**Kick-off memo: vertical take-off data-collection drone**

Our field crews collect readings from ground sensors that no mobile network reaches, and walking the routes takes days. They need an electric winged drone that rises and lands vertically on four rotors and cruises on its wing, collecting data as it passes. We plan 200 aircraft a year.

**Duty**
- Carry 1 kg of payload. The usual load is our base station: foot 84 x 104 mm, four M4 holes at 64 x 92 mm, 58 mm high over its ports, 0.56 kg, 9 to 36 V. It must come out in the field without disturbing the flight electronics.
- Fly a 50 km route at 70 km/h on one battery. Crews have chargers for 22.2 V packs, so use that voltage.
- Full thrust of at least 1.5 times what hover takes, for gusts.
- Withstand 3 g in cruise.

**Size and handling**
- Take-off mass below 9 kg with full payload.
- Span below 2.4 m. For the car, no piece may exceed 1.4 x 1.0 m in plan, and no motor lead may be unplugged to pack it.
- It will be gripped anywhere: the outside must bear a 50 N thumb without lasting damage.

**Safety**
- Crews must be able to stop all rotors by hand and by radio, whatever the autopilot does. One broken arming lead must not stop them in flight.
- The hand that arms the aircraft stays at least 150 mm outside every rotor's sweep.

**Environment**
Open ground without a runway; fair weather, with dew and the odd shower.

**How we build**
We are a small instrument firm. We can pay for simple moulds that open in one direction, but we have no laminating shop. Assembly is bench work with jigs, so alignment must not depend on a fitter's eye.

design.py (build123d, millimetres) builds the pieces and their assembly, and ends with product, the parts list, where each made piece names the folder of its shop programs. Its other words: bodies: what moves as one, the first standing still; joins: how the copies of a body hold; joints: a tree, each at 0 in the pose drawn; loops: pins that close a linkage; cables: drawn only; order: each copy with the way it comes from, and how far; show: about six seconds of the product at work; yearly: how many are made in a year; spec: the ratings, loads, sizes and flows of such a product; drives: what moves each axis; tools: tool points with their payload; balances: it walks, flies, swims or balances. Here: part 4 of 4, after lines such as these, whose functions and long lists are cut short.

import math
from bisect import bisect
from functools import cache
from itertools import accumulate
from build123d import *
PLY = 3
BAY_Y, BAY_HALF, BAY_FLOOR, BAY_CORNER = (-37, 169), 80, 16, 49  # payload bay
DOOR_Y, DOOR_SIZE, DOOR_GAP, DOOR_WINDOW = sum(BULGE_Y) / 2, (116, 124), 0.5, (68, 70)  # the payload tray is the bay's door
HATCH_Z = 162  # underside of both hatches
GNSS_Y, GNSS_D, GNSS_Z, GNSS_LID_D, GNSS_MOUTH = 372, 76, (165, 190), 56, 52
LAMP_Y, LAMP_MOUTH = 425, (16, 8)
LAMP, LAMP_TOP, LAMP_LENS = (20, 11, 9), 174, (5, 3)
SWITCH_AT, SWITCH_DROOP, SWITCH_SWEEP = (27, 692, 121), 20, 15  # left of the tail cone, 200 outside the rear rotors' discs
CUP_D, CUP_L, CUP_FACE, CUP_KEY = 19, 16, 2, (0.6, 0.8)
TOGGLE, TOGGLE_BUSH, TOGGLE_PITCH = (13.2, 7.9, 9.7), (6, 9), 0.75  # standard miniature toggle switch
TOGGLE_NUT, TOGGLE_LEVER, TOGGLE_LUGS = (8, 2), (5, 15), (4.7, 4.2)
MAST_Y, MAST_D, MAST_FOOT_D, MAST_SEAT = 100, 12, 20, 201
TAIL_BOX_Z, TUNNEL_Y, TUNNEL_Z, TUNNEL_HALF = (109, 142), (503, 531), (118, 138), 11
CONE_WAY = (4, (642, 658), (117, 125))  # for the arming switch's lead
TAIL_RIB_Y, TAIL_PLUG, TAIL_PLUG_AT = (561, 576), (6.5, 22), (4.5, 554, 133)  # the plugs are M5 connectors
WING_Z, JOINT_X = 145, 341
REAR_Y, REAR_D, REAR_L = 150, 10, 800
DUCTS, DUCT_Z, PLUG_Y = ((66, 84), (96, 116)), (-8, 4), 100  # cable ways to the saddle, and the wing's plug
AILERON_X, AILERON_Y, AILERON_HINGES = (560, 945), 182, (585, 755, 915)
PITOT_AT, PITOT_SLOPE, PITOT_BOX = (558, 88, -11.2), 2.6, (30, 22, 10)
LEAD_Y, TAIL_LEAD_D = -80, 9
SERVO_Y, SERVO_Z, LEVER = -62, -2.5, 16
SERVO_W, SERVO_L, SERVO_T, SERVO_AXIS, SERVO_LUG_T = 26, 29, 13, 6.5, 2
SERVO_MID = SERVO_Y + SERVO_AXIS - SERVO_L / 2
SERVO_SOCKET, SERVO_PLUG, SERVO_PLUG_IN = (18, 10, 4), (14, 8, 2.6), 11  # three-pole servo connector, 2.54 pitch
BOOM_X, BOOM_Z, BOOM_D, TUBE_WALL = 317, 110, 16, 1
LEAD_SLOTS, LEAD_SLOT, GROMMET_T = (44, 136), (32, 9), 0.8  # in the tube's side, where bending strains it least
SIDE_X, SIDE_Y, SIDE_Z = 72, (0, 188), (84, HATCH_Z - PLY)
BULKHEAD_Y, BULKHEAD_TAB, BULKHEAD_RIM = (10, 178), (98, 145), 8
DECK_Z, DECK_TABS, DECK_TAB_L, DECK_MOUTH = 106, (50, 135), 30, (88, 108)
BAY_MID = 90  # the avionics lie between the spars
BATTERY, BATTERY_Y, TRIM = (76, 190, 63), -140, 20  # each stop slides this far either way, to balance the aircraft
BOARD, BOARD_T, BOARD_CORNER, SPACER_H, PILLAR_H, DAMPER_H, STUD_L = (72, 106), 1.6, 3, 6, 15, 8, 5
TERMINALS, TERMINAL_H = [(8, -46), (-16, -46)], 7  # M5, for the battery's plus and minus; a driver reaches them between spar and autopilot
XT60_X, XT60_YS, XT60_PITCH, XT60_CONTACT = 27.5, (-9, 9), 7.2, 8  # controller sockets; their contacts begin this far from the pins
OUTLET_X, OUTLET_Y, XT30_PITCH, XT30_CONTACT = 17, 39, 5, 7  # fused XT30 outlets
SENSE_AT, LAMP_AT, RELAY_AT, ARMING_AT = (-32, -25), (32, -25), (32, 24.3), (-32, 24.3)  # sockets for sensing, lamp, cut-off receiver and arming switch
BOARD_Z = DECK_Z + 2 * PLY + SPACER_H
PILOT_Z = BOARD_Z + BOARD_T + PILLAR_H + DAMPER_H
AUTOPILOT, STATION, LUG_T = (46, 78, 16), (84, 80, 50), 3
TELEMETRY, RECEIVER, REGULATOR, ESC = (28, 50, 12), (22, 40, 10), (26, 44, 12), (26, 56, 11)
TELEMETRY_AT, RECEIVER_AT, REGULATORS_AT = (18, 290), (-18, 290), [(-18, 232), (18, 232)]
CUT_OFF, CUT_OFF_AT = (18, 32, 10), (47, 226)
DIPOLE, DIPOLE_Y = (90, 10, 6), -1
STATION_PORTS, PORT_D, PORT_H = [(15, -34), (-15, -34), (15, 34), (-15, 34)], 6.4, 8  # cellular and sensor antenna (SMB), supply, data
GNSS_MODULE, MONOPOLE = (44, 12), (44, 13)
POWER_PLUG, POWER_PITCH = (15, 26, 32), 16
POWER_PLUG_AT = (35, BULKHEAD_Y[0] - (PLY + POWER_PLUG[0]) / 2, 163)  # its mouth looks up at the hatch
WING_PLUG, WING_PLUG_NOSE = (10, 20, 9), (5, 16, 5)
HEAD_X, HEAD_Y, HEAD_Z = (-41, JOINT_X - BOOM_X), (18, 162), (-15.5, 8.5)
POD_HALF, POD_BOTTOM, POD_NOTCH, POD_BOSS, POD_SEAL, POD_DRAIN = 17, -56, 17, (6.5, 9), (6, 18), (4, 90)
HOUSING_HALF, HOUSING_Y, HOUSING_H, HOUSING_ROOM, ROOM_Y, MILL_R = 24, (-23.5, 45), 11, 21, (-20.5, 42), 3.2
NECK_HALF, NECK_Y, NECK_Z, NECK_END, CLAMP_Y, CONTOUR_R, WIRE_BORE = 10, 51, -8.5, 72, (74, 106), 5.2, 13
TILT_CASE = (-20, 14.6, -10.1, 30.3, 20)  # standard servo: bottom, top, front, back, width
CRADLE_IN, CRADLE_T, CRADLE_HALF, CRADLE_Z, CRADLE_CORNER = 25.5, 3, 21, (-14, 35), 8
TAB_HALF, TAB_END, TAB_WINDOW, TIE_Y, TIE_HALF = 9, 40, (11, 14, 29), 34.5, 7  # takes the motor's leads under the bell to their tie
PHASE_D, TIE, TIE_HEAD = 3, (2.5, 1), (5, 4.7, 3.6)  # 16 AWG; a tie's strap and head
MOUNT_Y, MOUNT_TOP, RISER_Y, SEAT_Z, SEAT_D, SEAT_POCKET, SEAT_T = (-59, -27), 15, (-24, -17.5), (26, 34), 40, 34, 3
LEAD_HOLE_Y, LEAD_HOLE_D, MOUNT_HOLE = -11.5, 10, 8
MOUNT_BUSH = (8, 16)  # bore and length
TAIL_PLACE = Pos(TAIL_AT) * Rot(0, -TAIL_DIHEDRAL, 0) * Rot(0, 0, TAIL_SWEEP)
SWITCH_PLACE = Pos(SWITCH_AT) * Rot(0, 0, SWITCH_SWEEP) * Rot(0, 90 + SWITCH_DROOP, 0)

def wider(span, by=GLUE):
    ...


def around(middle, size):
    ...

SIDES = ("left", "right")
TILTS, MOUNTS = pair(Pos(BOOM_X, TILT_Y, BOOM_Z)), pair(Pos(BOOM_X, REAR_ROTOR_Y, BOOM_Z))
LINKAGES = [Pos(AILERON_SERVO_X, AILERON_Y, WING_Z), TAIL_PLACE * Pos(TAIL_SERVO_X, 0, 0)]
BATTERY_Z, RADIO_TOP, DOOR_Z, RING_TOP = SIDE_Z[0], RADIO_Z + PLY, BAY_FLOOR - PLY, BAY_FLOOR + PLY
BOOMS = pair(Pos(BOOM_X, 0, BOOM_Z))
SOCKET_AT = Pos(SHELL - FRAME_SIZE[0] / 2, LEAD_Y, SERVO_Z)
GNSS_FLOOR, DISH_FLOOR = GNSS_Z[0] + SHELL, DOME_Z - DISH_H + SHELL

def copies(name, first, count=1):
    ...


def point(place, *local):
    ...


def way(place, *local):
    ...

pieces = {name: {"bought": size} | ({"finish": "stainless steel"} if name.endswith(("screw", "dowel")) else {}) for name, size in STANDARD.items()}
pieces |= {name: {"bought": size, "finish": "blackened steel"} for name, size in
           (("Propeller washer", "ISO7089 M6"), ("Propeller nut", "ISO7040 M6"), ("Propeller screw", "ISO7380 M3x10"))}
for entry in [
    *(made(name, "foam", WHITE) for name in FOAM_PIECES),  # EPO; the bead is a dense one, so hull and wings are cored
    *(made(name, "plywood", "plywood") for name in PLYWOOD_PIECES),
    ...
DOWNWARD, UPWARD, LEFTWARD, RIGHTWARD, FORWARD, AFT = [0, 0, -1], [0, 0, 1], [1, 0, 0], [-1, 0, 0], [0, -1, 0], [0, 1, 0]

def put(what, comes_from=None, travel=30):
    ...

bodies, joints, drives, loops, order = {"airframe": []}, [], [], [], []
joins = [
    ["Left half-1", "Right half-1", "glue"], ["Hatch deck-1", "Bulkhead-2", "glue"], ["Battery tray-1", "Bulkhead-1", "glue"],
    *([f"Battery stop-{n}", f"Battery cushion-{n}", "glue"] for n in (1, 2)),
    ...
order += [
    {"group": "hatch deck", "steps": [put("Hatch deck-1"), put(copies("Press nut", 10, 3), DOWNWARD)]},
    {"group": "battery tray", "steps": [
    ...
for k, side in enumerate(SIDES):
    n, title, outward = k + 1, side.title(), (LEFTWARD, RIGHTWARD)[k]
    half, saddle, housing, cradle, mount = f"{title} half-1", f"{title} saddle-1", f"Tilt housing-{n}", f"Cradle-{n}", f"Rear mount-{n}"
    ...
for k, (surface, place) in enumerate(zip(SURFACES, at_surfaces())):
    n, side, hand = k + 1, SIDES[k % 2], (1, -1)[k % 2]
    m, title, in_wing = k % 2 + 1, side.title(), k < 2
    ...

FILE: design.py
order += [
    {"group": "payload", "steps": [put("Payload tray-1"), put(copies("Press nut", 5, 4), DOWNWARD), put("Base station-1", UPWARD), put(copies("Tray screw", 5, 4), UPWARD, 60)]},
    put("@payload", DOWNWARD, 80), put(copies("Payload screw", 1, 4), DOWNWARD),
    {"group": "avionics", "steps": [
        put("Avionics tray-1"), put(copies("Spacer", 1, 4), UPWARD), put(copies("Spacer nut", 1, 4), DOWNWARD), put("Power board-1", UPWARD),
        put(copies("Pillar", 1, 4), UPWARD), put(copies("Damper", 1, 4), UPWARD), put("Autopilot-1", UPWARD), put(copies("Autopilot screw", 1, 4), UPWARD)]},
    put("@avionics", UPWARD, 120), put(copies("Tray screw", 1, 4), UPWARD, 20),
    put("Battery-1", UPWARD, 140), {"put": copies("Strap", 1, 2), "in_place": "threaded"}, put("Power plug-1", UPWARD, 20),
    {"group": "hatch", "steps": [put("Hatch-1"), put(copies("Hatch seat", 1, 2), DOWNWARD), put("Antenna mast-1", UPWARD), put("Sensor antenna-1", UPWARD), put("Antenna dome-1", UPWARD)]},
    {"group": "rear hatch", "steps": [put("Rear hatch-1"), put(copies("Hatch seat", 3, 2), DOWNWARD)]},
    put("@hatch", UPWARD, 60), put("@rear hatch", UPWARD, 60), put(copies("Hatch screw", 1, 4), UPWARD, 50),
    put([f"{side.title()} {end} propeller-1" for side in SIDES for end in ("front", "rear")], UPWARD, 40),
    put([*copies("Propeller washer", 1, 2), *copies("Propeller plate", 1, 2)], UPWARD), put([*copies("Propeller nut", 1, 2), *copies("Propeller screw", 1, 4)], UPWARD),
]

RED, DARK, GREY, SIGNAL, COAX = "red rubber", "black rubber", "light grey rubber", "orange plastic", "brown plastic"
PAD_Z, PORT_Z, LANE_Z, AISLE_Z = BOARD_Z + BOARD_T + 3, PILOT_Z + 5, WING_Z - 3.5, WING_Z - 10
BOARD_SIDE, OUTLET_END, LUG_Z = BOARD[0] / 2 - 1, BAY_MID + OUTLET_Y + XT30_CONTACT, BOARD_Z + BOARD_T + TERMINAL_H + 2
PILOT_BACK, RADIO_PORT = BAY_MID + AUTOPILOT[1] / 2, RADIO_TOP + 6
ESC_TOP, BESIDE_BOOM, LOOP_Z, LEAD_Z = WING_Z + POD_BOTTOM + ESC[2], 11, HATCH_Z + 12, WING_Z + SERVO_Z
CELL_PORT, SENSOR_PORT, SUPPLY_PORT, DATA_PORT = ((x, DOOR_Y + y, BAY_FLOOR + STATION[2] + PORT_H) for x, y in STATION_PORTS)


def cable(d, finish, *points):
    """Each point is place, heading and, if it isn't the airframe, the body that carries it."""
    return {"d": d, "finish": finish, "through": [[body[0] if body else "airframe", list(at), list(heading)] for at, heading, *body in points]}


def on_both_sides(d, finish, *points):
    return [cable(d, finish, *points), cable(d, finish, *(((-at[0], *at[1:]), (-heading[0], *heading[1:])) for at, heading in points))]


def through_stub(y, hand=1):
    return [((hand * x, y, LANE_Z), (hand, 0, 0)) for x in (SIDE_X + 6, BOOM_X + HEAD_X[0] + 12)]


def into_pod(y, hand, x):
    """Through a stub, then down beside the boom at x from its axis."""
    return [*through_stub(y, hand), ((hand * BOOM_X + x, y, WING_Z + HEAD_Z[0] - 4), DOWNWARD)]


def into_boom(boom, y, along, x):
    """From a controller's top, round the tube and in at its slot near y, to run forward (-1) or aft (1) at x from its axis."""
    y += 1.8 * along * x
    return [(point(boom, BESIDE_BOOM, y - 17 * along, ESC_TOP - BOOM_Z), (0, 1.2 * along, 1)), (point(boom, BESIDE_BOOM, y - 9 * along, -4.5), (0, 1.4 * along, 1)),
            (point(boom, 7, y, -0.8), (-1, 1.4 * along, 0.1)), (point(boom, x, y + along * (17 - 2 * x), 1), (0, along, 0))]


def down_the_aisle(x):
    """From the autopilot's back under the rear spar and through the rear bulkhead."""
    return [((x, PILOT_BACK, PILOT_Z + 2), AFT), ((x, REAR_Y, AISLE_Z), AFT), ((x, BULKHEAD_Y[1] + 8, AISLE_Z + 1), AFT)]


def over_the_spar(x):
    """From the autopilot's upper row of sockets."""
    return [((x, PILOT_BACK, PILOT_Z + 12), AFT), ((x, REAR_Y, WING_Z + 9), AFT)]


# Rails, sources and loads:
# 22.2 V, 60 A in hover, 157 A peak (2 x 40 + 2 x 36 + 5): battery -> QS8-S plug (the isolator), 8 AWG -> the power board's M5 terminals and shunt
#   -> its motor switch, five transistors -> its XT60 sockets, 14 AWG pairs -> four 40 A controllers -> motors, three 16 AWG phases each.
#   The pack's own board trips at 200 A, over the motors' peak and under the plug's; a fuse in this rail could stop the rotors in flight.
# 22.2 V ahead of the motor switch, fused on the power board: servo regulator, avionics regulator and base station (0.3 A), a two-core lead each.
# 6.8 V, 10 A: servo regulator -> autopilot's servo rail -> two tilt servos (2.6 A stall) and four wing servos (0.8 A), three-core leads with their signal.
# 5 V, 5 A: avionics regulator -> cut-off receiver, and autopilot -> satellite receiver, telemetry radio, control receiver and airspeed sensors.
# Arming, 4 mA: power board -> arming switch, three cores, and power board -> cut-off receiver, two cores, so that no single break takes both stops.
#   ARM sets a latch on the board, which holds the motor switch on by two paths
#   of its own, so an open contact, plug or wire, or the loss of the 5 V rail, changes nothing in flight. SAFE, or the cut-off receiver's contact, closed
#   for 0.3 s clears the latch and takes the supply off all four controllers, whatever the autopilot does; stop overrides ARM, and the latch starts cleared.
#   Both stops are tried before each flight. The warning lamp, 6 mA, burns while the controllers are live; the hatches are opened and shut at SAFE.
# The autopilot reads current and voltage from the power board, commands each controller, and passes the base station's data to the telemetry radio.
cables = []
for finish, pole, (x, y) in zip((RED, DARK), around(POWER_PLUG_AT[0], POWER_PITCH)[::-1], TERMINALS):
    (_, plug_y, mouth), slant = POWER_PLUG_AT, (x - pole, BAY_MID + y, 0)
    cables += [
        cable(6.3, finish, ((pole - 14, BATTERY_Y + 40, BATTERY_Z + BATTERY[2]), UPWARD), ((pole - 14, BATTERY_Y + 62, mouth + 8), AFT),  # slack to trim the pack
              ((pole - 10, plug_y - 50, mouth + 8), AFT), ((pole - 4, plug_y - 18, mouth + 30), (0.3, 1, 0)), ((pole, plug_y, mouth + POWER_PLUG[1] / 2), DOWNWARD)),
        cable(6.3, finish, ((pole, plug_y, mouth - POWER_PLUG[1]), DOWNWARD), ((pole - 8, plug_y + 17, BOARD_Z + 1), slant), ((x, BAY_MID + y, LUG_Z), slant))]
for hand in (1, -1):
    poles, boom_x = [BAY_MID + y for middle in XT60_YS for y in around(middle, XT60_PITCH)], hand * BOOM_X
    for finish, y, lane in zip(2 * (DARK, RED)[::hand], poles, (77.5, 81, 105.5, 109)):
        cables += [cable(3.2, finish, *(((hand * (XT60_X + k * XT60_CONTACT), y, PAD_Z + 1), (hand, 0, 0)) for k in (1, 2)),
                         *into_pod(lane, hand, -BESIDE_BOOM), ((boom_x - BESIDE_BOOM, lane, ESC_TOP), DOWNWARD))]
    for lane in (74, 112.5):
        cables += [cable(1.6, SIGNAL, ((hand * AUTOPILOT[0] / 2, lane, PORT_Z), (hand, 0, 0)),
                         *into_pod(lane, hand, -BESIDE_BOOM), ((boom_x - BESIDE_BOOM, lane, ESC_TOP), DOWNWARD))]
cables += on_both_sides(3, SIGNAL, ((AUTOPILOT[0] / 2, PLUG_Y, PORT_Z), LEFTWARD), *through_stub(PLUG_Y), ((JOINT_X - WING_PLUG[0], PLUG_Y, WING_Z), LEFTWARD))
socket_end, (pitot_x, pitot_y, pitot_z) = SOCKET_AT.position.X - SERVO_SOCKET[0], PITOT_AT
cables += on_both_sides(2.2, SIGNAL, ((JOINT_X + WING_PLUG[0], AILERON_Y + LEAD_Y, LEAD_Z), LEFTWARD), (point(LINKAGES[0], socket_end, LEAD_Y, SERVO_Z), LEFTWARD))
cables += on_both_sides(1.8, SIGNAL, *(((x, PLUG_Y + 5.5, LEAD_Z), LEFTWARD) for x in (JOINT_X + WING_PLUG[0], pitot_x - 22)),
                        ((pitot_x - 12, pitot_y + 5, WING_Z + 2), FORWARD), ((pitot_x - 12, pitot_y - 30, WING_Z), FORWARD),  # slack to draw the sensor out
                        ((pitot_x - 6, pitot_y - 36, LEAD_Z), LEFTWARD), ((pitot_x, pitot_y - 30, LEAD_Z - 1), AFT),
                        ((pitot_x, pitot_y - PITOT_BOX[1] / 2 + 4, WING_Z + pitot_z + PITOT_BOX[2] - 3), AFT))
for linkage in LINKAGES:  # each servo's own flat lead, with slack to lift it out
    plug_end, aside = SOCKET_AT.position.X + SERVO_PLUG[0] - SERVO_PLUG_IN, -SERVO_W / 2 - 4
    cables += on_both_sides(1.2, SIGNAL, *((point(linkage, *at), way(linkage, *heading)) for at, heading in (
        ((plug_end, LEAD_Y, SERVO_Z), LEFTWARD), ((aside, LEAD_Y + 8, 1), AFT), ((aside, SERVO_Y + 5, SERVO_Z), DOWNWARD),
        ((aside - 2, SERVO_Y - 2, SERVO_Z - 4), FORWARD), ((-SERVO_W / 2, SERVO_MID, SERVO_Z - 3), LEFTWARD))))
tail_way, (tail_x, tail_y, tail_z) = way(TAIL_PLACE, 1, 0, 0), TAIL_PLUG_AT
cables += on_both_sides(2.2, SIGNAL, *down_the_aisle(3.5), ((tail_x, TUNNEL_Y[0], tail_z), AFT), ((tail_x, tail_y - TAIL_PLUG[1], tail_z), AFT))
cables += on_both_sides(2.2, SIGNAL, ((tail_x, tail_y + TAIL_PLUG[1], tail_z), AFT), (point(TAIL_PLACE, -22, LEAD_Y, 0), tail_way),
                        (point(TAIL_PLACE, 0, LEAD_Y, -1), tail_way), (point(LINKAGES[1], socket_end, LEAD_Y, SERVO_Z), tail_way))
for k, side in enumerate(SIDES):
    hand, boom, tilt, mount, carried = (1, -1)[k], BOOMS[k], TILTS[k], MOUNTS[k], f"{side} cradle"
    under_tab, lane, (front_slot, rear_slot) = CRADLE_Z[1] - CRADLE_T - PHASE_D / 2, 70, LEAD_SLOTS
    cables += [cable(2.2, SIGNAL, ((hand * AUTOPILOT[0] / 2, lane, PORT_Z), (hand, 0, 0)), *into_pod(lane, hand, BESIDE_BOOM + 1),
                     (point(boom, BESIDE_BOOM + 2, lane - 14, 5), (0, -1, -0.3)), (point(boom, 7, front_slot - 11, 1), (-1, -1.4, -0.2)),
                     (point(boom, 2, front_slot - 24, -3), FORWARD), (point(tilt, 0, CLAMP_Y[1] + 10, -3), FORWARD), (point(tilt, 0, TILT_CASE[3], -3), FORWARD))]
    for x, aside in zip((-PHASE_D, 0, PHASE_D), (0, 2, 0)):
        cables += [
            cable(PHASE_D, GREY, *into_boom(boom, front_slot + 3, -1, x), (point(tilt, x, NECK_END, 2), FORWARD), (point(tilt, x - 0.5, ROOM_Y[1] + 1, 2), FORWARD),
                  (point(tilt, x - 6.5, 35.5, HOUSING_H), UPWARD), (point(tilt, x - 3, 45, 20), (0, 1, -0.2)), (point(tilt, x, 62, 15), AFT),  # a loop of 90, behind and under the bell
                  (point(tilt, x, 72, 25), UPWARD), (point(tilt, x, 62, 35), FORWARD), (point(tilt, x, TAB_END, under_tab), FORWARD, carried),
                  (point(tilt, x, TAB_WINDOW[2], under_tab), FORWARD, carried), (point(tilt, x, 16.5, CRADLE_Z[1] + 1.5), (0, -1, 0.5), carried)),
            cable(PHASE_D, GREY, *into_boom(boom, rear_slot, 1, x), (point(mount, x, MOUNT_Y[1], -2), AFT),
                  *((point(mount, 0.55 * x, LEAD_HOLE_Y + 1.4 * aside - 1, z), UPWARD) for z in (SEAT_Z[1] - MOUNT_BUSH[1] - 4, SEAT_Z[1])))]
for x, y in REGULATORS_AT:
    hand = 1 if x > 0 else -1
    cables += [
        cable(3, RED, ((hand * OUTLET_X, OUTLET_END, PAD_Z), AFT), ((hand * 27, BULKHEAD_Y[1], PAD_Z - 1), AFT), ((x + hand * 6, y - REGULATOR[1] / 2, RADIO_PORT), AFT)),
        cable(3, RED, *down_the_aisle(x), ((x, y - 12, RADIO_TOP + REGULATOR[2]), DOWNWARD))]
(cut_x, cut_y), (five_x, five_y), front_slot, rear_slot = CUT_OFF_AT, REGULATORS_AT[1], BULKHEAD_Y[0] + 14, BULKHEAD_Y[1] - 18
cables += [
    cable(2, SIGNAL, *down_the_aisle(11), ((11, 240, AISLE_Z), AFT), ((TELEMETRY_AT[0], TELEMETRY_AT[1] - 15, RADIO_TOP + TELEMETRY[2]), DOWNWARD)),
    cable(2, SIGNAL, *down_the_aisle(-11), ((-11, 240, AISLE_Z), AFT), ((RECEIVER_AT[0], RECEIVER_AT[1] - 12, RADIO_TOP + RECEIVER[2]), DOWNWARD)),
    cable(2.4, DARK, *over_the_spar(7), ((7, BULKHEAD_Y[1], WING_Z), AFT), ((7, 320, WING_Z), AFT), ((0, GNSS_Y - GNSS_MODULE[0] / 2 + 4, GNSS_FLOOR), UPWARD)),
    cable(2, SIGNAL, ((-BOARD_SIDE, BAY_MID + SENSE_AT[1], PAD_Z - 1), RIGHTWARD), ((-BOARD_SIDE - 11, BAY_MID + SENSE_AT[1], AISLE_Z), UPWARD),
          ((-AUTOPILOT[0] / 2, BAY_MID + SENSE_AT[1], PORT_Z), LEFTWARD)),
    cable(2.2, DARK, ((BOARD_SIDE, BAY_MID + RELAY_AT[1], PAD_Z - 1), LEFTWARD), ((cut_x, BAY_MID + RELAY_AT[1] + 13, BOARD_Z - 1), AFT),
          ((cut_x, BULKHEAD_Y[1], BOARD_Z - 2), AFT), ((cut_x, cut_y - CUT_OFF[1] / 2, RADIO_PORT), AFT)),
    cable(2.2, DARK, ((-BOARD_SIDE, BAY_MID + ARMING_AT[1], PAD_Z - 1), RIGHTWARD), ((-cut_x, BAY_MID + ARMING_AT[1] + 13, BOARD_Z - 1), AFT),
          ((-cut_x, BULKHEAD_Y[1], BOARD_Z - 2), AFT), ((-38, 320, AISLE_Z - 17), (0.15, 1, 0.1)), ((6, TUNNEL_Y[1] - 8, TUNNEL_Z[0] + 4), AFT),
          *(((12, y, TAIL_BOX_Z[0] + 4.5), AFT) for y in wider(TAIL_RIB_Y, 2)), *(((0, y, sum(CONE_WAY[2]) / 2), AFT) for y in CONE_WAY[1]),
          ((0, SWITCH_AT[1] - 15, 127), AFT), (point(SWITCH_PLACE, 0, 0, -CUP_FACE - TOGGLE[2] - TOGGLE_LUGS[1]), way(SWITCH_PLACE, 0, 0, 1))),
    cable(1.8, DARK, ((BOARD_SIDE, BAY_MID + LAMP_AT[1], PAD_Z - 1), LEFTWARD), ((cut_x - 2.5, BAY_MID - 14, BOARD_Z - 2), AFT), ((cut_x - 2.5, BULKHEAD_Y[1], BOARD_Z - 2), AFT),
          ((28, 320, AISLE_Z - 8), (-0.2, 1, 0.2)), ((0, LAMP_Y, LAMP_TOP - LAMP[2]), UPWARD)),
    cable(2, RED, ((five_x + 6, five_y + 6, RADIO_TOP + REGULATOR[2]), UPWARD), ((cut_x - 12, cut_y + 6, AISLE_Z - 13), LEFTWARD), ((cut_x, cut_y, RADIO_TOP + CUT_OFF[2]), DOWNWARD)),
    # The base station's four leads hang in loops, so that it is plugged and unplugged below the belly
    cable(3, RED, ((0, OUTLET_END, PAD_Z), AFT), ((0, rear_slot, DECK_Z - 4), DOWNWARD), ((0, rear_slot - 4, 45), DOWNWARD), ((8, rear_slot - 18, 30), FORWARD),
          ((15, rear_slot - 34, 60), UPWARD), ((15, SUPPLY_PORT[1] + 12, 90), FORWARD), (SUPPLY_PORT, DOWNWARD)),
    cable(2, SIGNAL, *over_the_spar(-14), ((-36, rear_slot + 2, AISLE_Z), DOWNWARD), ((-36, rear_slot, DECK_Z - 4), DOWNWARD), ((-30, rear_slot - 8, 45), DOWNWARD),
          ((-22, rear_slot - 20, 30), FORWARD), ((-15, rear_slot - 34, 60), UPWARD), ((-15, DATA_PORT[1] + 12, 90), FORWARD), (DATA_PORT, DOWNWARD)),
    cable(2, COAX, (CELL_PORT, UPWARD), ((15, front_slot, 82), FORWARD), ((15, BULKHEAD_Y[0] + 4, 66), (0, -0.3, -1)), ((15, DIPOLE_Y - 18, 48), DOWNWARD),
          ((8, DIPOLE_Y, RING_TOP + DIPOLE[2]), DOWNWARD)),
    cable(2, COAX, (SENSOR_PORT, UPWARD), ((-35, 45, 88), RIGHTWARD), ((-55, 60, 55), DOWNWARD), ((-57, 42, 34), FORWARD), ((-52, front_slot, 60), UPWARD),
          ((-42, front_slot, DECK_Z + PLY), UPWARD), ((-40, 43, LANE_Z), UPWARD), ((-20, 20, LOOP_Z), FORWARD),
          ((-14, -90, LOOP_Z), FORWARD), ((-27, -103, LOOP_Z), RIGHTWARD), ((-40, -90, LOOP_Z), AFT), ((-38, 30, LOOP_Z + 4), AFT),  # slack to lay the hatch aside
          ((-8, 84, HATCH_Z + 8), (0.5, 1, 0)), ((0, MAST_Y, MAST_SEAT - 17), UPWARD), ((0, MAST_Y, DISH_FLOOR), UPWARD)),
]


def rotors(front, rear):
    return {"left front rotor": front, "right front rotor": -front, "left rear rotor": -rear, "right rear rotor": rear}


def controls(roll, pitch):
    return {"left aileron servo": roll, "right aileron servo": -roll, "left ruddervator servo": pitch, "right ruddervator servo": pitch}


def tilts(left, right):
    return {"left tilt": left, "right tilt": right}


product = {
    "name": "Tilt-rotor VTOL data-collection drone",
    "yearly": 200,
    "pieces": pieces, "bodies": bodies, "joins": joins, "joints": joints, "loops": loops, "drives": drives, "cables": cables, "order": order,
    "balances": True,
    "tools": [{"on": "Payload tray-1", "at": [0, DOOR_Y, BAY_FLOOR], "payload_kg": 1}],
    "show": [
        {"move": rotors(1440, 1440) | tilts(-10, 10), "seconds": 1.5, "steady": True},
        {"move": rotors(3240, 2520) | tilts(90, 90), "seconds": 2, "steady": True},
        {"move": rotors(4320, 2520) | controls(20, 20), "seconds": 0.8, "steady": True},
        {"move": rotors(5400, 2520) | controls(-20, -20), "seconds": 0.8, "steady": True},
        {"move": rotors(6840, 3960) | tilts(0, 0) | controls(0, 0), "seconds": 1.5, "steady": True}],
    "spec": {"grams": 6500,
             "size": [2090, None, None], "volts": 22.2,
             "loads": [{"on": f"{end} motor bell-1", "newtons": newtons, "way": UPWARD} for end, newtons in (("Front", 32), ("Rear", 40))]},  # full thrust
}
